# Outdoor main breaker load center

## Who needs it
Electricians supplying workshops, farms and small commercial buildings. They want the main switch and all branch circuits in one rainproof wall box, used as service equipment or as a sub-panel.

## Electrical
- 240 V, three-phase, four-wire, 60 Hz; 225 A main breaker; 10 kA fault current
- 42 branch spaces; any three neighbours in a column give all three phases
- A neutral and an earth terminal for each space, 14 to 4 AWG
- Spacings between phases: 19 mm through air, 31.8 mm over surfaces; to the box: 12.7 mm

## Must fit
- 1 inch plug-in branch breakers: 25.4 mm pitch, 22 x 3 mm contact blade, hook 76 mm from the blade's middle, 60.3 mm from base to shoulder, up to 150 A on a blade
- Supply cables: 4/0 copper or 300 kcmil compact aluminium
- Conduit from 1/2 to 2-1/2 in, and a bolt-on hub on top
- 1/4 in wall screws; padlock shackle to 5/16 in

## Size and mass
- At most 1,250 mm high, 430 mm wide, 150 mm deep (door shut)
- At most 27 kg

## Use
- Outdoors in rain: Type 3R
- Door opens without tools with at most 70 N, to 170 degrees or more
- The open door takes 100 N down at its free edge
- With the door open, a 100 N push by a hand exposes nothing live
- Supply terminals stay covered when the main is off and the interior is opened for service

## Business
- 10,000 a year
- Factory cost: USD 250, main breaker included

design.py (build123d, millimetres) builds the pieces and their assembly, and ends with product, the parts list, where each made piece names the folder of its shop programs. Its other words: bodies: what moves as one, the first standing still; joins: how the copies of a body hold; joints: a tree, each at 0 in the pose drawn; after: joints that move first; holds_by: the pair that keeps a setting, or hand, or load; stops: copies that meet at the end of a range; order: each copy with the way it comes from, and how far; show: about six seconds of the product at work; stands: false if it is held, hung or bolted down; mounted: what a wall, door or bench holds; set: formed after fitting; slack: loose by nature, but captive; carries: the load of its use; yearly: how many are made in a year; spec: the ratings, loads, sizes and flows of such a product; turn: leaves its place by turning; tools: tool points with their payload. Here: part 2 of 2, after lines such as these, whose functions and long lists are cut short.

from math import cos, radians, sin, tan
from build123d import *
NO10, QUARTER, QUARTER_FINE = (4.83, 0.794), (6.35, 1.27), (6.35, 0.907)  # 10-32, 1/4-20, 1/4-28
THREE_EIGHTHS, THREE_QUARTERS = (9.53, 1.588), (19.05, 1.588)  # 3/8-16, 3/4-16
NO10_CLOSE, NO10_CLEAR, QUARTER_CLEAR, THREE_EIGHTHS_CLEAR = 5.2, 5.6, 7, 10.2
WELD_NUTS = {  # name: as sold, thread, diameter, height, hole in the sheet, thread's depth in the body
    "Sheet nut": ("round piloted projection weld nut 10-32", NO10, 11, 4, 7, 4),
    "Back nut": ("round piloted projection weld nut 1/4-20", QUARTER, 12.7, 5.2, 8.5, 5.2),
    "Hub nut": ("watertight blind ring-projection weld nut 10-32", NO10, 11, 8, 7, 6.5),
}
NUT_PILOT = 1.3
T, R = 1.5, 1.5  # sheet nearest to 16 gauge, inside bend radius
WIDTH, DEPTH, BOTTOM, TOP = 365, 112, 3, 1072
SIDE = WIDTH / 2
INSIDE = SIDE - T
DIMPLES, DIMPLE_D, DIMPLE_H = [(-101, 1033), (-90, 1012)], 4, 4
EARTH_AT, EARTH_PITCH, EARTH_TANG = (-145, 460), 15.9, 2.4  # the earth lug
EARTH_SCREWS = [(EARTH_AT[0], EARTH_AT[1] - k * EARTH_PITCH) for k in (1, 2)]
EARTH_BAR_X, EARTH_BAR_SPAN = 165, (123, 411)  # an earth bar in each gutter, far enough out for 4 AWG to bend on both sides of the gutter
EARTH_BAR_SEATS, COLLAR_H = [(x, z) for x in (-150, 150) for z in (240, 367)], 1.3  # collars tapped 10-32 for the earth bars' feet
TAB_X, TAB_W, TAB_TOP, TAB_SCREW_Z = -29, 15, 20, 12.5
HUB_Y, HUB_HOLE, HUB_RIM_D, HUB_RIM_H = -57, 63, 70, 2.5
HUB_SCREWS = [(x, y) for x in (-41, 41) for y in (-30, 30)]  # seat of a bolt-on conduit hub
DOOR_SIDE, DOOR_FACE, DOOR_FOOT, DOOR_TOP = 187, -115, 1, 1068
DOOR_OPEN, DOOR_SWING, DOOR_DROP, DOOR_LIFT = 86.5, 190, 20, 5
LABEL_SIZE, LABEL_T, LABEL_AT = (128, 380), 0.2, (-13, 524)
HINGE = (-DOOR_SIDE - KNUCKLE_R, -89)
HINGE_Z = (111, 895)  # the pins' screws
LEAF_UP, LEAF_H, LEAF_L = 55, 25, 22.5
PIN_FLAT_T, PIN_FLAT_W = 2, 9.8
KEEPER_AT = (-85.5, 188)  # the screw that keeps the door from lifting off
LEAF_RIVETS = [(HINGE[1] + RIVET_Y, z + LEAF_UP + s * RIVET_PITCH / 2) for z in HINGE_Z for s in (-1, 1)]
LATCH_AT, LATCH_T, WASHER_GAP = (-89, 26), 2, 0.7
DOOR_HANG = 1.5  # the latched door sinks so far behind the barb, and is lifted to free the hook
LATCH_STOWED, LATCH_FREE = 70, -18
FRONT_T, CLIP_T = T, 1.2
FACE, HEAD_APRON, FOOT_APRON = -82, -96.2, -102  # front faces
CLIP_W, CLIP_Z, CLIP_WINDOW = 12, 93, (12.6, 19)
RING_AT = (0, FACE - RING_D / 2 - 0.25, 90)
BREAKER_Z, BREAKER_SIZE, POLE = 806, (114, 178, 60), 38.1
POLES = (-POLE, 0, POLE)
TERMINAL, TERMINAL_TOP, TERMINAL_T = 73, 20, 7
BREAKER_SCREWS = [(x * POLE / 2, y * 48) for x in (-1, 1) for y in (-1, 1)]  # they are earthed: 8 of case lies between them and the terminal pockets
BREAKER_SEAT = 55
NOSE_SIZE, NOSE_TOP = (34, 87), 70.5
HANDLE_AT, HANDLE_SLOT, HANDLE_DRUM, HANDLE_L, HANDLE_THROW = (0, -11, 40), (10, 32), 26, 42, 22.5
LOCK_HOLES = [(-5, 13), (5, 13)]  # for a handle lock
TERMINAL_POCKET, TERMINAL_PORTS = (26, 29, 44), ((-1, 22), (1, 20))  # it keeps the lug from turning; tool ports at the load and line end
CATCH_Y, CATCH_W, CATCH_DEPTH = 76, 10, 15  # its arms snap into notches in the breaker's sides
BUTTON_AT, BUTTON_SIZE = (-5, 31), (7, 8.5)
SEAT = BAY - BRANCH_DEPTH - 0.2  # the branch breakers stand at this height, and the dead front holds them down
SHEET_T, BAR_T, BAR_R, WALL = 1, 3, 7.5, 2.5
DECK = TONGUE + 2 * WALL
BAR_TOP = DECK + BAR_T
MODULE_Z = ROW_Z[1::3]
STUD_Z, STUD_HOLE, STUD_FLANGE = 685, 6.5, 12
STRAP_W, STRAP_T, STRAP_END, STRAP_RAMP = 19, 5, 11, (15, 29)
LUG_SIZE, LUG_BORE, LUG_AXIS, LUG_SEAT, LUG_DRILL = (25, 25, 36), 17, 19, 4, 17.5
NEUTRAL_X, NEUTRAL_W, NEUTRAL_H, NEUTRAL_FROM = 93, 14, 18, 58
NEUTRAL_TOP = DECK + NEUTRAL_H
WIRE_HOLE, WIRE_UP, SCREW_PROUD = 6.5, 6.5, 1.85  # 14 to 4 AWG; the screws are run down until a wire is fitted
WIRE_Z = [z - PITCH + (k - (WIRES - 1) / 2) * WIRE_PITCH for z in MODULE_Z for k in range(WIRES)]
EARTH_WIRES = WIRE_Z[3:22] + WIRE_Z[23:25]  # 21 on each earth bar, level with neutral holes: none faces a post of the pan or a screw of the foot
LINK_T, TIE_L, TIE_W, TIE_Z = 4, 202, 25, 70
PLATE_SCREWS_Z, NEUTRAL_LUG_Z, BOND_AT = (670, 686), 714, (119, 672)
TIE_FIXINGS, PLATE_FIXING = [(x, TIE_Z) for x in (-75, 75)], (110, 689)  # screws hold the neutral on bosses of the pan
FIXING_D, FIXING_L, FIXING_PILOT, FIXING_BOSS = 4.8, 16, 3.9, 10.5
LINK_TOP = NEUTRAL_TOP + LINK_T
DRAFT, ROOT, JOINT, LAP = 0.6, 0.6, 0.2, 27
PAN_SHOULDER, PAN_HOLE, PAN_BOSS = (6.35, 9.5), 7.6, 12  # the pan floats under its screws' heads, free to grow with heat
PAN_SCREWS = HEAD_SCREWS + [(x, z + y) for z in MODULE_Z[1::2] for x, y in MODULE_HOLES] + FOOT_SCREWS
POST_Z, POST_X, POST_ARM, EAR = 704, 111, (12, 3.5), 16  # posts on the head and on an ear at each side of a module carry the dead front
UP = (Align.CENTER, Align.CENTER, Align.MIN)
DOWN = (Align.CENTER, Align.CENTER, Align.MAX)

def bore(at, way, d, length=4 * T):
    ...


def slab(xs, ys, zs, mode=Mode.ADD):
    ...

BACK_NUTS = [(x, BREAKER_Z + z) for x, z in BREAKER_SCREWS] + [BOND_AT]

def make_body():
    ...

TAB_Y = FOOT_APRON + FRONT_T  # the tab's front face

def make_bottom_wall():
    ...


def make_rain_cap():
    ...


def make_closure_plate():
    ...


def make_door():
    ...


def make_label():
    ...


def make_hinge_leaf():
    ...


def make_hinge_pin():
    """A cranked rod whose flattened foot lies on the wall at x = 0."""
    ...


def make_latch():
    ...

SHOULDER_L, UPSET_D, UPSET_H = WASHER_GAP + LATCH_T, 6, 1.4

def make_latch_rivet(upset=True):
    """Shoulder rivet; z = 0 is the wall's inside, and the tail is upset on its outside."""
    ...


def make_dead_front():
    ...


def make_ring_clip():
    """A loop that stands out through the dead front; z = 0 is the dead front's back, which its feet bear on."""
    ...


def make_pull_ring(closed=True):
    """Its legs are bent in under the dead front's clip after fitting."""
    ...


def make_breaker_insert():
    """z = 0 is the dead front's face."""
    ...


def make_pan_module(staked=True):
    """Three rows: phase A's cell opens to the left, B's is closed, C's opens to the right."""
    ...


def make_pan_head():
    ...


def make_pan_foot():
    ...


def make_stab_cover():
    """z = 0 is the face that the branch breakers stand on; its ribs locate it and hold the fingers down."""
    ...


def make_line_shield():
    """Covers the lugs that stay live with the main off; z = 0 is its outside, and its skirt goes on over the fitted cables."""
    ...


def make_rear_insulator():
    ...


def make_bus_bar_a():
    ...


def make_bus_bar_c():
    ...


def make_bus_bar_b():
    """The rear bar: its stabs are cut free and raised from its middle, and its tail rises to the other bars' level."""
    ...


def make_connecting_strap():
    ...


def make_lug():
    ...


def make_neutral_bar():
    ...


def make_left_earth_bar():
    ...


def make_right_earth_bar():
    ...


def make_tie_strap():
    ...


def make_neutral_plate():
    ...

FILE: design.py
# Main breaker, a bought unit

def make_breaker_case():
    depth = BREAKER_SIZE[2]
    with BuildPart() as case:
        Box(*BREAKER_SIZE, align=UP)
        with BuildSketch(Plane.XY.offset(depth)):
            RectangleRounded(*NOSE_SIZE, 5)
        extrude(amount=NOSE_TOP - depth)
        with BuildSketch(Plane.XY.offset(NOSE_TOP)):
            RectangleRounded(NOSE_SIZE[0] - 4, NOSE_SIZE[1] - 5, 3.5)
            RectangleRounded(NOSE_SIZE[0] - 6.5, NOSE_SIZE[1] - 7.5, 2.5, mode=Mode.SUBTRACT)
            with Locations(BUTTON_AT):
                Rectangle(*BUTTON_SIZE)
            with Locations(LOCK_HOLES):
                Circle(1.5)
        extrude(amount=-4, mode=Mode.SUBTRACT)
        with Locations(HANDLE_AT):
            Cylinder(HANDLE_DRUM + 0.2, HANDLE_SLOT[0], rotation=(0, 90, 0), mode=Mode.SUBTRACT)
            Box(*HANDLE_SLOT, HANDLE_L, align=UP, mode=Mode.SUBTRACT)
        for s, port in TERMINAL_PORTS:
            with Locations([(x, s * (BREAKER_SIZE[1] - TERMINAL_POCKET[1]) / 2, TERMINAL_TOP - TERMINAL_T) for x in POLES]):
                Box(*TERMINAL_POCKET, align=UP, mode=Mode.SUBTRACT)
            with Locations([(x, s * TERMINAL, TERMINAL_TOP - TERMINAL_T) for x in POLES]):
                Cylinder(port / 2, depth, align=UP, mode=Mode.SUBTRACT)
                Cylinder(6, 6, align=DOWN, mode=Mode.SUBTRACT)
            with Locations((s * BREAKER_SIZE[0] / 2, CATCH_Y, depth - CATCH_DEPTH)):
                Box(3, CATCH_W + JOINT, 7, align=DOWN, mode=Mode.SUBTRACT)
        with Locations([(*at, depth) for at in BREAKER_SCREWS]):
            CounterBoreHole(QUARTER_CLEAR / 2, 5.3, depth - BREAKER_SEAT)
    return case.part


def make_breaker_terminal():
    with BuildPart() as pad:
        Box(*LUG_SIZE[:2], TERMINAL_T, align=DOWN)
        Hole(THREE_EIGHTHS[0] / 2)
    return pad.part


def make_breaker_handle():
    with BuildPart() as handle:
        Box(HANDLE_SLOT[0] - 0.4, 6, HANDLE_L, align=UP)
        fillet(handle.edges().group_by(Axis.Z)[-1], 1)
        Cylinder(HANDLE_DRUM, HANDLE_SLOT[0] - 0.4, rotation=(0, 90, 0))
    return handle.part


def make_breaker_button():
    with BuildPart() as button:
        Box(*BUTTON_SIZE, 3.5, align=UP)
    return button.part


# Bought fasteners: z = 0 bears on the work

def hex_head(flats, height, washer, washer_t):
    Cylinder(washer / 2, washer_t, align=UP)
    with BuildSketch() as hexagon:
        RegularPolygon(flats / 2, 6, major_radius=False)
    extrude(hexagon.sketch, amount=height)


HEADS = {NO10: (7.9, 3.8, 9.8, 0.8), QUARTER: (9.5, 5.8, 13, 1.2), THREE_EIGHTHS: (14.3, 7.5, 19, 1.5)}  # flats, height, washer, its thickness; washers are flat and smooth
NUTS = {QUARTER: (11.1, 7, 15, 1.2), THREE_EIGHTHS: (14.3, 9.5, 19, 1.5)}


def hex_screw(thread, length):
    with BuildPart() as screw:
        hex_head(*HEADS[thread])
        Cylinder(thread[0] / 2, length, align=DOWN)
        with Locations((0, 0, HEADS[thread][1])):
            Box(1.3, 20, 3, mode=Mode.SUBTRACT)
    return screw.part


def hex_socket(top, key):
    with BuildSketch(Plane.XY.offset(top)) as hexagon:
        RegularPolygon(key / 2, 6, major_radius=False)
    extrude(hexagon.sketch, amount=-0.75 * key, mode=Mode.SUBTRACT)


def socket_screw(thread, length, head, height, key, shoulder=None, washer=None):
    with BuildPart() as screw:
        Cylinder(thread[0] / 2, length, align=DOWN)
        Cylinder(head / 2, height, align=UP)
        if shoulder:
            Cylinder(shoulder[0] / 2, shoulder[1], align=DOWN)
        if washer:
            Cylinder(washer[0] / 2, washer[1], align=UP)
        hex_socket(height, key)
    return screw.part


def set_screw(thread, length, dog, dog_l, key):
    """z = 0 is its top; the dog point reaches past the tapped hole's end to the smallest wire."""
    with BuildPart() as screw:
        Cylinder(thread[0] / 2, length, align=DOWN)
        Cylinder(dog / 2, length + dog_l, align=DOWN)
        hex_socket(0, key)
    return screw.part


def make_weld_nut(name):
    _, thread, d, height, hole, depth = WELD_NUTS[name]
    with BuildPart() as nut:
        Cylinder(d / 2, height, align=UP)
        chamfer(nut.edges().sort_by(Axis.Z)[-1], 1)
        Cylinder(hole / 2 - 0.1, NUT_PILOT, align=DOWN)
        with Locations((0, 0, depth)):
            Cylinder(thread[0] / 2, depth + NUT_PILOT, align=DOWN, mode=Mode.SUBTRACT)
    return nut.part


def make_fixing_screw():
    point = 0.8 * FIXING_D
    with BuildPart() as screw:
        Cylinder(4.55, 4, align=UP)
        chamfer(screw.edges().sort_by(Axis.Z)[-1], 1.5)
        Cylinder(FIXING_D / 2, FIXING_L - point, align=DOWN)
        with Locations((0, 0, -FIXING_L)):
            Cone(0.5, FIXING_D / 2, point, align=UP)
        with Locations([Pos(0, 0, 4) * Rot(0, 0, angle) for angle in (0, 90)]):
            Box(5, 1, 4.4, mode=Mode.SUBTRACT)
    return screw.part


def make_earth_lug():
    with BuildPart() as lug:
        Box(12.7, 12.7, 14, align=UP)
        slab((-6.35, 6.35), (-2.5 * EARTH_PITCH, 0), (0, EARTH_TANG))
        bore((0, 0, 6), (0, 1, 0), 8, 13)
        for k in (1, 2):
            bore((0, -k * EARTH_PITCH, 0), (0, 0, 1), NO10_CLEAR)
        with Locations((0, 0, 4)):
            Cylinder(4, 12, align=UP)
        hex_socket(16, 4)
    return lug.part


def hex_nut(thread):
    with BuildPart() as nut:
        hex_head(*NUTS[thread])
        Hole(thread[0] / 2)
    return nut.part


STUD_L = 19


def make_bus_stud():
    with BuildPart() as stud:
        Cylinder(STUD_FLANGE / 2, 1.5, align=DOWN)
        Cylinder(STUD_HOLE / 2 + 0.04, BAR_T - 0.3, align=UP)  # the knurl's mean diameter; its teeth are 0.3 over the hole
        Cylinder(QUARTER[0] / 2, STUD_L, align=UP)
    return stud.part


def make_leaf_rivet():
    with BuildPart() as rivet:
        Cylinder(2.75, 0.9, align=UP)
        Cylinder(1.5, 2 * T, align=DOWN)
        with Locations((0, 0, -2 * T)):
            Cylinder(2.25, 0.7, align=DOWN)
            Cylinder(1.05, 2, mode=Mode.SUBTRACT)
        fillet(rivet.edges().group_by(Axis.Z)[-1] + rivet.edges().group_by(Axis.Z)[0], 0.5)
    return rivet.part


def make_wave_washer():
    with BuildPart() as washer:
        Cylinder(6, 0.5, align=UP)
        Hole(3.2)
    return washer.part


SCREWS = {  # name: as sold, shape, thread, length to the thread's end, further sizes of that shape
    "Sheet screw": ("slotted serrated hex washer head screw 10-32 x 5/16", hex_screw, NO10, 7.9),
    "Pan screw": ("shoulder screw 1/4 x 3/8, 10-32, with locking patch", socket_screw, NO10, 15.9, 9.5, 4.8, 3.2, PAN_SHOULDER),
    "Link screw": ("hex head screw 1/4-20 x 5/8 with captive conical washer", hex_screw, QUARTER, 15.9),
    "Bonding screw": ("green earth bonding screw 1/4-20 x 1-1/2 with captive conical washer", hex_screw, QUARTER, 38.1),
    "Strap screw": ("hex head screw 3/8-16 x 7/16 with captive conical washer", hex_screw, THREE_EIGHTHS, 11.1),
    "Breaker screw": ("low head socket screw 1/4-20 x 2-7/16", socket_screw, QUARTER, 61.9, 10, 3, 3.2),
    "Lug screw": ("low head socket screw 3/8-16 x 1/2 with captive conical washer", socket_screw, THREE_EIGHTHS, 11.2, 14.2, 6.3, 4.8, None, (16, 1.5)),
    "Neutral lug screw": ("low head socket screw 3/8-16 x 3/4", socket_screw, THREE_EIGHTHS, 19, 14.2, 4.8, 4.8),
    "Binding screw": ("tinned dog-point socket set screw 3/4-16 x 1/2", set_screw, THREE_QUARTERS, 10.7, 14.3, 2, 9.5),
    "Neutral screw": ("dog-point socket set screw 1/4-28 x 5/8", set_screw, QUARTER_FINE, 12.7, 4, 3.2, 3.2),
}


def make_screw(name):
    _, shape, *sizes = SCREWS[name]
    return shape(*sizes)


def inner(x=0, y=0, z=0):
    """A place in the interior."""
    return Pos(0, -T, 0) * Rot(90, 0, 0) * Pos(x, y, z)


if __name__ == "__main__":
    screw = {name: make_screw(name) for name in SCREWS}
    nut = {name: make_weld_nut(name) for name in WELD_NUTS}
    pin, leaf, leaf_rivet, module = make_hinge_pin(), make_hinge_leaf(), make_leaf_rivet(), make_pan_module()
    stud, cover, fixing, strap, lug = make_bus_stud(), make_stab_cover(), make_fixing_screw(), make_connecting_strap(), make_lug()
    neutral, terminal, stud_nut = make_neutral_bar(), make_breaker_terminal(), hex_nut(QUARTER)
    swung = Pos(*HINGE) * Rot(0, 0, -DOOR_OPEN) * Pos(-HINGE[0], -HINGE[1])
    leftward, rightward, backward, forward = Rot(0, -90, 0), Rot(0, 90, 0), Rot(-90, 0, 0), Rot(90, 0, 0)
    pivot = Pos(INSIDE, *LATCH_AT) * Plane.YZ.location
    lug_places = [inner(x, BREAKER_Z + TERMINAL, TERMINAL_TOP) for x in POLES] + [inner(NEUTRAL_X, NEUTRAL_LUG_Z, LINK_TOP)]
    assembly = Compound(children=[
        Location() * make_body(),  # Body-1
        Location() * make_bottom_wall(),  # Bottom wall-1
        Pos(0, HUB_Y, TOP) * make_rain_cap(),  # Rain cap-1
        Pos(0, HUB_Y, TOP) * make_closure_plate(),  # Closure plate-1
        Pos(TAB_X, TAB_Y + T, TAB_SCREW_Z) * backward * nut["Sheet nut"],  # Sheet nut-1
        Pos(-SIDE, *KEEPER_AT) * leftward * nut["Sheet nut"],  # Sheet nut-2
        *[Pos(-INSIDE, HINGE[1], z) * rightward * nut["Sheet nut"] for z in HINGE_Z],  # Sheet nut
        *[Pos(x, 0, z) * backward * nut["Sheet nut"] for x, z in PAN_SCREWS + EARTH_SCREWS],  # Sheet nut
        *[Pos(x, 0, z) * backward * nut["Back nut"] for x, z in BACK_NUTS],  # Back nut
        *[Pos(x, HUB_Y + y, TOP - T) * Rot(180, 0, 0) * nut["Hub nut"] for x, y in HUB_SCREWS],  # Hub nut
        Pos(TAB_X, FOOT_APRON, TAB_SCREW_Z) * forward * screw["Sheet screw"],  # Sheet screw-1
        Pos(-SIDE - WELD_NUTS["Sheet nut"][3], *KEEPER_AT) * leftward * screw["Sheet screw"],  # Sheet screw-2
        *[Pos(-SIDE - PIN_FLAT_T, HINGE[1], z) * leftward * screw["Sheet screw"] for z in HINGE_Z],  # Sheet screw
        *[inner(*at, EARTH_TANG) * screw["Sheet screw"] for at in EARTH_SCREWS],  # Sheet screw
        *[Pos(x, HUB_Y + y, TOP + T) * screw["Sheet screw"] for x, y in HUB_SCREWS],  # Sheet screw
        inner(*EARTH_AT) * make_earth_lug(),  # Earth lug-1
        pivot * Pos(0, 0, -SHOULDER_L) * Rot(0, 0, LATCH_STOWED) * make_latch(),  # Latch-1
        pivot * Pos(0, 0, -WASHER_GAP) * make_wave_washer(),  # Wave washer-1
        pivot * make_latch_rivet(),  # Latch rivet-1
        *[Pos(-SIDE, HINGE[1], z) * pin for z in HINGE_Z],  # Hinge pin
        swung * make_door(),  # Door-1
        swung * Pos(LABEL_AT[0], DOOR_FACE + T, LABEL_AT[1]) * backward * make_label(),  # Label-1
        *[swung * Pos(*HINGE, z + LEAF_UP) * leaf for z in HINGE_Z],  # Hinge leaf
        *[swung * Pos(-DOOR_SIDE - T, *at) * leftward * leaf_rivet for at in LEAF_RIVETS],  # Leaf rivet
        Location() * make_dead_front(),  # Dead front-1
        Pos(0, FACE + FRONT_T, CLIP_Z) * forward * make_ring_clip(),  # Ring clip-1
        Pos(RING_AT) * forward * make_pull_ring(),  # Pull ring-1
        Pos(0, FACE, BREAKER_Z) * forward * make_breaker_insert(),  # Breaker insert-1
        inner() * make_rear_insulator(),  # Rear insulator-1
        inner() * make_pan_head(),  # Pan head-1
        *[inner(0, z) * module for z in MODULE_Z],  # Pan module
        inner() * make_pan_foot(),  # Pan foot-1
        *[inner(*at, NUT_PILOT - T + PAN_SHOULDER[1]) * screw["Pan screw"] for at in PAN_SCREWS],  # Pan screw
        inner() * make_bus_bar_a(),  # Bus bar A-1
        inner() * make_bus_bar_b(),  # Bus bar B-1
        inner() * make_bus_bar_c(),  # Bus bar C-1
        *[inner(x, STUD_Z, DECK) * stud for x in POLES],  # Bus stud
        *[inner(0, z, SEAT) * Rot(0, 180, 0) * cover for z in MODULE_Z],  # Stab cover
        *[inner(s * NEUTRAL_X, 0, DECK) * neutral for s in (-1, 1)],  # Neutral bar
        *[inner(s * NEUTRAL_X, z, NEUTRAL_TOP + SCREW_PROUD) * screw["Neutral screw"] for s in (-1, 1) for z in WIRE_Z],  # Neutral screw
        inner() * make_left_earth_bar(),  # Left earth bar-1
        inner() * make_right_earth_bar(),  # Right earth bar-1
        *[inner(s * EARTH_BAR_X, z, NEUTRAL_H + SCREW_PROUD) * screw["Neutral screw"] for s in (-1, 1) for z in EARTH_WIRES],  # Neutral screw
        *[inner(*at, EARTH_TANG) * screw["Sheet screw"] for at in EARTH_BAR_SEATS],  # Sheet screw
        inner(0, TIE_Z, NEUTRAL_TOP) * make_tie_strap(),  # Tie strap-1
        inner(0, 0, NEUTRAL_TOP) * make_neutral_plate(),  # Neutral plate-1
        *[inner(s * NEUTRAL_X, TIE_Z, LINK_TOP) * screw["Link screw"] for s in (-1, 1)],  # Link screw
        *[inner(NEUTRAL_X, z, LINK_TOP) * screw["Link screw"] for z in PLATE_SCREWS_Z],  # Link screw
        *[inner(*at, LINK_TOP) * fixing for at in TIE_FIXINGS + [PLATE_FIXING]],  # Fixing screw
        inner(*BOND_AT, LINK_TOP) * screw["Bonding screw"],  # Bonding screw-1
        inner(0, BREAKER_Z) * make_breaker_case(),  # Breaker case-1
        *[inner(x, BREAKER_Z + s * TERMINAL, TERMINAL_TOP) * terminal for s in (-1, 1) for x in POLES],  # Breaker terminal
        inner(0, BREAKER_Z) * Pos(HANDLE_AT) * make_breaker_handle(),  # Breaker handle-1
        inner(0, BREAKER_Z) * Pos(*BUTTON_AT, NOSE_TOP - 4) * make_breaker_button(),  # Breaker button-1
        *[inner(x, BREAKER_Z + z, BREAKER_SEAT) * screw["Breaker screw"] for x, z in BREAKER_SCREWS],  # Breaker screw
        *[inner(x, STUD_Z) * strap for x in POLES],  # Connecting strap
        *[inner(x, STUD_Z, BAR_TOP + STRAP_T) * stud_nut for x in POLES],  # Stud nut
        *[inner(x, BREAKER_Z - TERMINAL, TERMINAL_TOP + STRAP_T) * screw["Strap screw"] for x in POLES],  # Strap screw
        *[place * lug for place in lug_places],  # Lug
        *[place * Pos(0, 0, LUG_SEAT) * screw["Lug screw"] for place in lug_places[:3]],  # Lug screw
        lug_places[3] * Pos(0, 0, LUG_SEAT) * screw["Neutral lug screw"],  # Neutral lug screw-1
        lug_places[3] * Pos(0, 0, -LINK_T) * Rot(180, 0, 0) * hex_nut(THREE_EIGHTHS),  # Lug nut-1
        *[place * Pos(0, 0, LUG_SIZE[2]) * screw["Binding screw"] for place in lug_places],  # Binding screw
        inner(0, BREAKER_Z, BREAKER_SIZE[2] + WALL) * Rot(0, 180, 0) * make_line_shield(),  # Line shield-1
    ])


def copies(name, count, first=1):
    return [f"{name}-{first + k}" for k in range(count)]


def threaded(male, thread, start, end):
    return {"male": male, "d": thread[0], "pitch": thread[1], "from": [0, 0, start], "to": [0, 0, end]}


def made(name, material, finish, **more):
    return {name: {"folder": name.lower().replace(" ", "_"), "material": material, "finish": finish, **more}}


def put(names, way=(0, -1, 0), travel=130):
    return {"put": [names] if isinstance(names, str) else names, "from": way, "travel": travel}


STEEL, GREY, ZINC, TIN, BLACK = "galvanised steel DX51D", "#b4b9b5 paint", "zinc steel", "tin", "black plastic"
BUS = "aluminium 6101-T6"
BREAKER = "moulded-case breaker 3-pole 225 A 240 V 10 kA"
ABOVE, BELOW, LEFT, RIGHT, BEHIND = (0, 0, 1), (0, 0, -1), (-1, 0, 0), (1, 0, 0), (0, 1, 0)
DOOR_OUT = (-cos(radians(DOOR_OPEN)), sin(radians(DOOR_OPEN)), 0)  # off the open door's hinge flange
DOOR_IN = (DOOR_OUT[1], -DOOR_OUT[0], 0)  # off its inner face
PAN = ["Pan foot-1", *copies("Pan module", len(MODULE_Z)), "Pan head-1"]
COVERS = copies("Stab cover", len(MODULE_Z))
FRONT_SCREW, KEEPER_SCREW = copies("Sheet screw", 2)
TAB_NUT, KEEPER_NUT, *HINGE_NUTS = copies("Sheet nut", 4)
REAR_NUTS = copies("Sheet nut", len(PAN_SCREWS + EARTH_SCREWS), 5) + copies("Back nut", len(BACK_NUTS))

product = {
    "name": "Outdoor main breaker load center, 42 spaces, 225 A",
    "yearly": 10000,
    "pieces": {
        **made("Body", STEEL, GREY), **made("Bottom wall", STEEL, GREY), **made("Rain cap", STEEL, GREY),
        **made("Closure plate", STEEL, GREY), **made("Door", STEEL, GREY), **made("Dead front", STEEL, GREY), **made("Ring clip", STEEL, GREY),
        **made("Label", "polyester film", "white plastic"),
        **made("Hinge leaf", "structural steel S355", ZINC), **made("Hinge pin", "bolt steel 23MnB4", ZINC),
        **made("Latch", "steel DC01", ZINC), **made("Latch rivet", "cold-heading steel C10C", ZINC, set=True),
        **made("Pull ring", "structural steel S355", ZINC, set=True),
        **made("Breaker insert", "PC-ABS V0", BLACK), **made("Rear insulator", "PC V0", BLACK),
        **made("Pan head", "PC V0", BLACK), **made("Pan module", "PC V0", BLACK, set=True), **made("Pan foot", "PC V0", BLACK),
        **made("Stab cover", "PC V0", BLACK), **made("Line shield", "PC V0", BLACK),
        **made("Bus bar A", BUS, TIN), **made("Bus bar B", BUS, TIN), **made("Bus bar C", BUS, TIN),
        **made("Connecting strap", "copper ETP", TIN), **made("Lug", "aluminium 6061-T6", TIN),
        **made("Neutral bar", BUS, TIN), **made("Left earth bar", BUS, TIN), **made("Right earth bar", BUS, TIN), **made("Tie strap", BUS, TIN), **made("Neutral plate", BUS, TIN),
        "Breaker case": {"bought": BREAKER, "material": "BMC", "finish": "#5c656d plastic", "grams": 1800},
        "Breaker terminal": {"bought": BREAKER, "material": "silver-plated copper", "finish": "silver", "grams": 35, "threads": [threaded(False, THREE_EIGHTHS, 0, -TERMINAL_T)]},
        "Breaker handle": {"bought": BREAKER, "material": "BMC", "finish": BLACK, "grams": 15},
        "Breaker button": {"bought": BREAKER, "material": "BMC", "finish": BLACK, "grams": 1},
        **{name: {"bought": sold, "material": "steel", "finish": "green paint" if "green" in sold else ZINC,
                  "threads": [threaded(True, thread, -PAN_SHOULDER[1] if "shoulder" in sold else 0, -length)]}
           for name, (sold, _, thread, length, *_) in SCREWS.items()},
        **{name: {"bought": sold, "material": "steel", "finish": GREY, "threads": [threaded(False, thread, -NUT_PILOT, depth)]}
           for name, (sold, thread, *_, depth) in WELD_NUTS.items()},
        "Fixing screw": {"bought": f"TAPPING {FIXING_D}x{FIXING_L}", "material": "steel", "finish": ZINC},
        "Earth lug": {"bought": "two-hole earth lug with set screw, 14 to 2 AWG", "material": "aluminium", "finish": TIN},
        "Bus stud": {"bought": "flanged press-in stud 1/4-20 x 3/4, knurled to 6.8 for a 6.5 hole", "material": "steel", "finish": ZINC, "threads": [threaded(True, QUARTER, BAR_T, STUD_L)]},
        "Stud nut": {"bought": "hex nut 1/4-20 with captive conical washer", "material": "steel", "finish": ZINC, "threads": [threaded(False, QUARTER, 0, NUTS[QUARTER][1])]},
        "Lug nut": {"bought": "hex nut 3/8-16 with captive conical washer", "material": "steel", "finish": ZINC, "threads": [threaded(False, THREE_EIGHTHS, 0, NUTS[THREE_EIGHTHS][1])]},
        "Leaf rivet": {"bought": "semi-tubular rivet 3 x 5, oval head, steel, grips 3.2", "material": "steel", "finish": ZINC, "set": True},
        "Wave washer": {"bought": "DIN137 M6", "material": "stainless spring steel 301", "finish": "stainless steel"},
    },
    "bodies": {
        "box": ["Body-1"],
        "door": ["Door-1", "Label-1", *copies("Hinge leaf", 2), *copies("Leaf rivet", 4)],
        "latch": ["Latch-1"], "handle": ["Breaker handle-1"], "ring": ["Pull ring-1"],
    },
    "joins": [
        ["Bottom wall-1", "Body-1", "weld"], ["Rain cap-1", "Body-1", "weld"],  # spot welds
        *[[name, "Body-1", "weld"] for name in [KEEPER_NUT, *HINGE_NUTS, *REAR_NUTS]], [TAB_NUT, "Bottom wall-1", "weld"],  # projection welds
        *[[name, "Rain cap-1", "weld"] for name in copies("Hub nut", 4)], ["Ring clip-1", "Dead front-1", "weld"],  # projection welds
        *[[section, f"Bus bar {phase}-1", "stake"] for section in PAN[1:-1] for phase in "AC"],
        ["Latch rivet-1", "Body-1", "stake"], ["Label-1", "Door-1", "glue"], ["Breaker insert-1", "Dead front-1", "snap"],
        *[[f"Bus stud-{k + 1}", f"Bus bar {phase}-1", "press"] for k, phase in enumerate("ABC")],
        *[[*pair, "weld"] for pair in [*zip(PAN, PAN[1:]), *zip(COVERS, PAN[1:])]], *[[section, "Rear insulator-1", "weld"] for section in PAN],  # ultrasonic; they shut the rear bar in
        ["Line shield-1", "Breaker case-1", "snap"],
        *[[bar, section, "snap"] for bar in copies("Neutral bar", 2) for section in PAN[1:-1]],
    ],
    "joints": [
        # unlatched, the raised door falls onto the pins' cranks; the building's wall ends its swing, so no stop is listed there
        {"name": "door", "type": "turn-slide", "on": "box", "moves": "door", "at": [*HINGE, HINGE_Z[0] + LEAF_UP], "axis": ABOVE,
         "range": {"slide": [-DOOR_DROP, DOOR_LIFT], "turn": [DOOR_OPEN - DOOR_SWING, DOOR_OPEN]}, "after": {"door.slide": -DOOR_DROP}, "holds_by": "posed"},
        {"name": "latch", "type": "hinge", "on": "box", "moves": "latch", "at": [INSIDE, *LATCH_AT], "axis": RIGHT, "range": [LATCH_FREE - LATCH_STOWED, 0], "holds_by": ["Wave washer-1", "Latch-1"]},
        {"name": "main", "type": "hinge", "on": "box", "moves": "handle", "at": [0, -T - HANDLE_AT[2], BREAKER_Z + HANDLE_AT[1]], "axis": LEFT,
         "range": [-HANDLE_THROW, HANDLE_THROW], "holds_by": ["Breaker case-1", "Breaker handle-1"]},
        {"name": "ring", "type": "hinge", "on": "box", "moves": "ring", "at": RING_AT, "axis": LEFT, "slack": True},
    ],
    "stops": [
        {"joint": "door.slide", "at": -DOOR_DROP, "between": ["Hinge leaf-1", "Hinge pin-1"]},
        {"joint": "door.slide", "at": DOOR_LIFT, "between": ["Hinge leaf-1", KEEPER_SCREW]},
        {"joint": "door.turn", "at": DOOR_OPEN, "between": ["Door-1", "Body-1"]},  # shut; it meets the wall's edge a quarter of a degree further
        *[{"joint": "latch", "at": at, "between": ["Latch-1", "Body-1"]} for at in (LATCH_FREE - LATCH_STOWED, 0)],
        *[{"joint": "main", "at": s * HANDLE_THROW, "between": ["Breaker handle-1", "Breaker case-1"]} for s in (-1, 1)],
    ],
    "order": [
        {"group": "bottom", "steps": [{"put": ["Bottom wall-1"]}, put(TAB_NUT, BEHIND, 20)]},
        {"group": "cap", "steps": [{"put": ["Rain cap-1"]}, put(copies("Hub nut", 4), BELOW, 30)]},
        {"put": ["Body-1"]}, put(REAR_NUTS, BEHIND, 20), put(HINGE_NUTS, RIGHT, 20), put(KEEPER_NUT, LEFT, 20),
        put("@bottom", BELOW, 30), put("@cap", ABOVE, 30),  # the welded box is then powder coated
        put("Wave washer-1", LEFT, 20), {"put": ["Latch-1"], "path": [[-10, 0, 0], [0, 0, 30]]}, put("Latch rivet-1", LEFT, 20),
        *[{"group": phase, "steps": [{"put": [f"Bus bar {phase}-1"]}, put(f"Bus stud-{k + 1}", BEHIND, 30)]} for k, phase in enumerate("ABC")],
        {"group": "neutral lug", "steps": [{"put": ["Neutral plate-1"]}, put("Lug-4"), put("Neutral lug screw-1"), put("Lug nut-1", BEHIND, 30), put("Binding screw-4")]},
        {"group": "interior", "steps": [
            {"put": ["@B"]}, *[put(section) for section in reversed(PAN)], put("Rear insulator-1", BEHIND, 20),
            put("@A"), put("@C"), put(COVERS),  # the pegs are then staked
            put(copies("Neutral bar", 2)), put(copies("Neutral screw", 2 * len(WIRE_Z))), put("Tie strap-1"), put("@neutral lug"),
            put(copies("Link screw", 4)), put(copies("Fixing screw", 3))]},
        put("@interior"), put(copies("Pan screw", len(PAN_SCREWS))), put("Bonding screw-1"),
        put("Earth lug-1"), put(copies("Sheet screw", 2, 5)),
        put(["Left earth bar-1", "Right earth bar-1"]), put(copies("Sheet screw", len(EARTH_BAR_SEATS), 11)), put(copies("Neutral screw", 2 * len(EARTH_WIRES), 2 * len(WIRE_Z) + 1)),
        {"group": "breaker", "steps": [
            {"put": ["Breaker case-1", "Breaker handle-1", "Breaker button-1", *copies("Breaker terminal", 6)]},
            put(copies("Lug", 3), ABOVE, 40), put(copies("Lug screw", 3)), put(copies("Binding screw", 3)),  # binding screws stay loose until the supply is wired
            put(copies("Connecting strap", 3), BELOW, 40), put(copies("Strap screw", 3))]},
        put("@breaker"), put(copies("Stud nut", 3)), put(copies("Breaker screw", 4)), put("Line shield-1"),
        {"group": "dead front", "steps": [{"put": ["Dead front-1"]}, put("Ring clip-1", BEHIND, 20), put("Breaker insert-1"), put("Pull ring-1")]},  # coated once the clip is on
        {"put": ["@dead front"], "turn": {"at": [0, HEAD_APRON + FRONT_T / 2, DIMPLES[0][1] - 10], "axis": LEFT, "angle": 10}, "path": [[0, -8.8, -50], [0, -100, 0]]},
        put(FRONT_SCREW), put(copies("Hinge pin", 2), LEFT, 20), put(copies("Sheet screw", 2, 3), LEFT, 20),
        {"group": "door", "steps": [{"put": ["Door-1"]}, put(copies("Hinge leaf", 2), DOOR_OUT, 20), put(copies("Leaf rivet", 4), DOOR_OUT, 20), put("Label-1", DOOR_IN, 40)]},
        {"put": ["@door"], "path": [[0, 0, 30], [-60, 0, 0]]}, put(KEEPER_SCREW, LEFT, 20),
        put("Closure plate-1", ABOVE, 20), put(copies("Sheet screw", 4, 7), ABOVE, 20),
    ],
    "show": [
        {"move": {"main": -HANDLE_THROW}, "seconds": 0.5}, {"move": {"main": HANDLE_THROW}, "seconds": 0.7},
        {"move": {"door.slide": -DOOR_DROP, "latch": LATCH_FREE - LATCH_STOWED}, "seconds": 1},
        {"move": {"door.turn": DOOR_OPEN}, "seconds": 2}, {"move": {"door.slide": 0}, "seconds": 1},
        {"move": {"latch": -LATCH_STOWED}, "seconds": 0.5}, {"move": {"door.slide": -DOOR_HANG}, "seconds": 0.3},
    ],
    "stands": False, "mounted": ["Body-1"],
    "carries": [{"on": [f"Bus bar {phase}-1" for phase in "ABC"], "newtons": 150, "way": (0, s, 0)} for s in (1, -1)],  # a three-pole breaker plugged in, pulled off
    "spec": {"volts": 240, "amps": 225, "hz": 60, "ka": 10, "watts_lost": 110, "cooling": "AN", "ip": "IP24", "grams": 24900,  # the enclosure is Type 3R
             "swap": {"pull": [0, -1, 0], "grip": "Pull ring-1", "release": FRONT_SCREW, "live": False, "tools": True},
             "loads": [{"on": "Door-1", "newtons": 100, "way": BELOW, "at": [*(h - WIDTH * v for h, v in zip(HINGE, DOOR_OUT)), DOOR_TOP / 2]},  # a hand at its free edge
                       {"on": "Dead front-1", "newtons": 100, "way": BEHIND, "at": [0, FACE, POST_Z / 2]}],  # a hand on the twist-outs
             "mates": [["Bus stud-1", "1/4-20"], ["Bus bar A-1", "1 in plug-in breaker stab"], ["Pan module-1", "1 in plug-in breaker retainer"],
                       ["Lug-1", "300 kcmil conductor"], ["Body-1", "2-1/2 in conduit knockout"], ["Rain cap-1", "bolt-on conduit hub"]]},
}
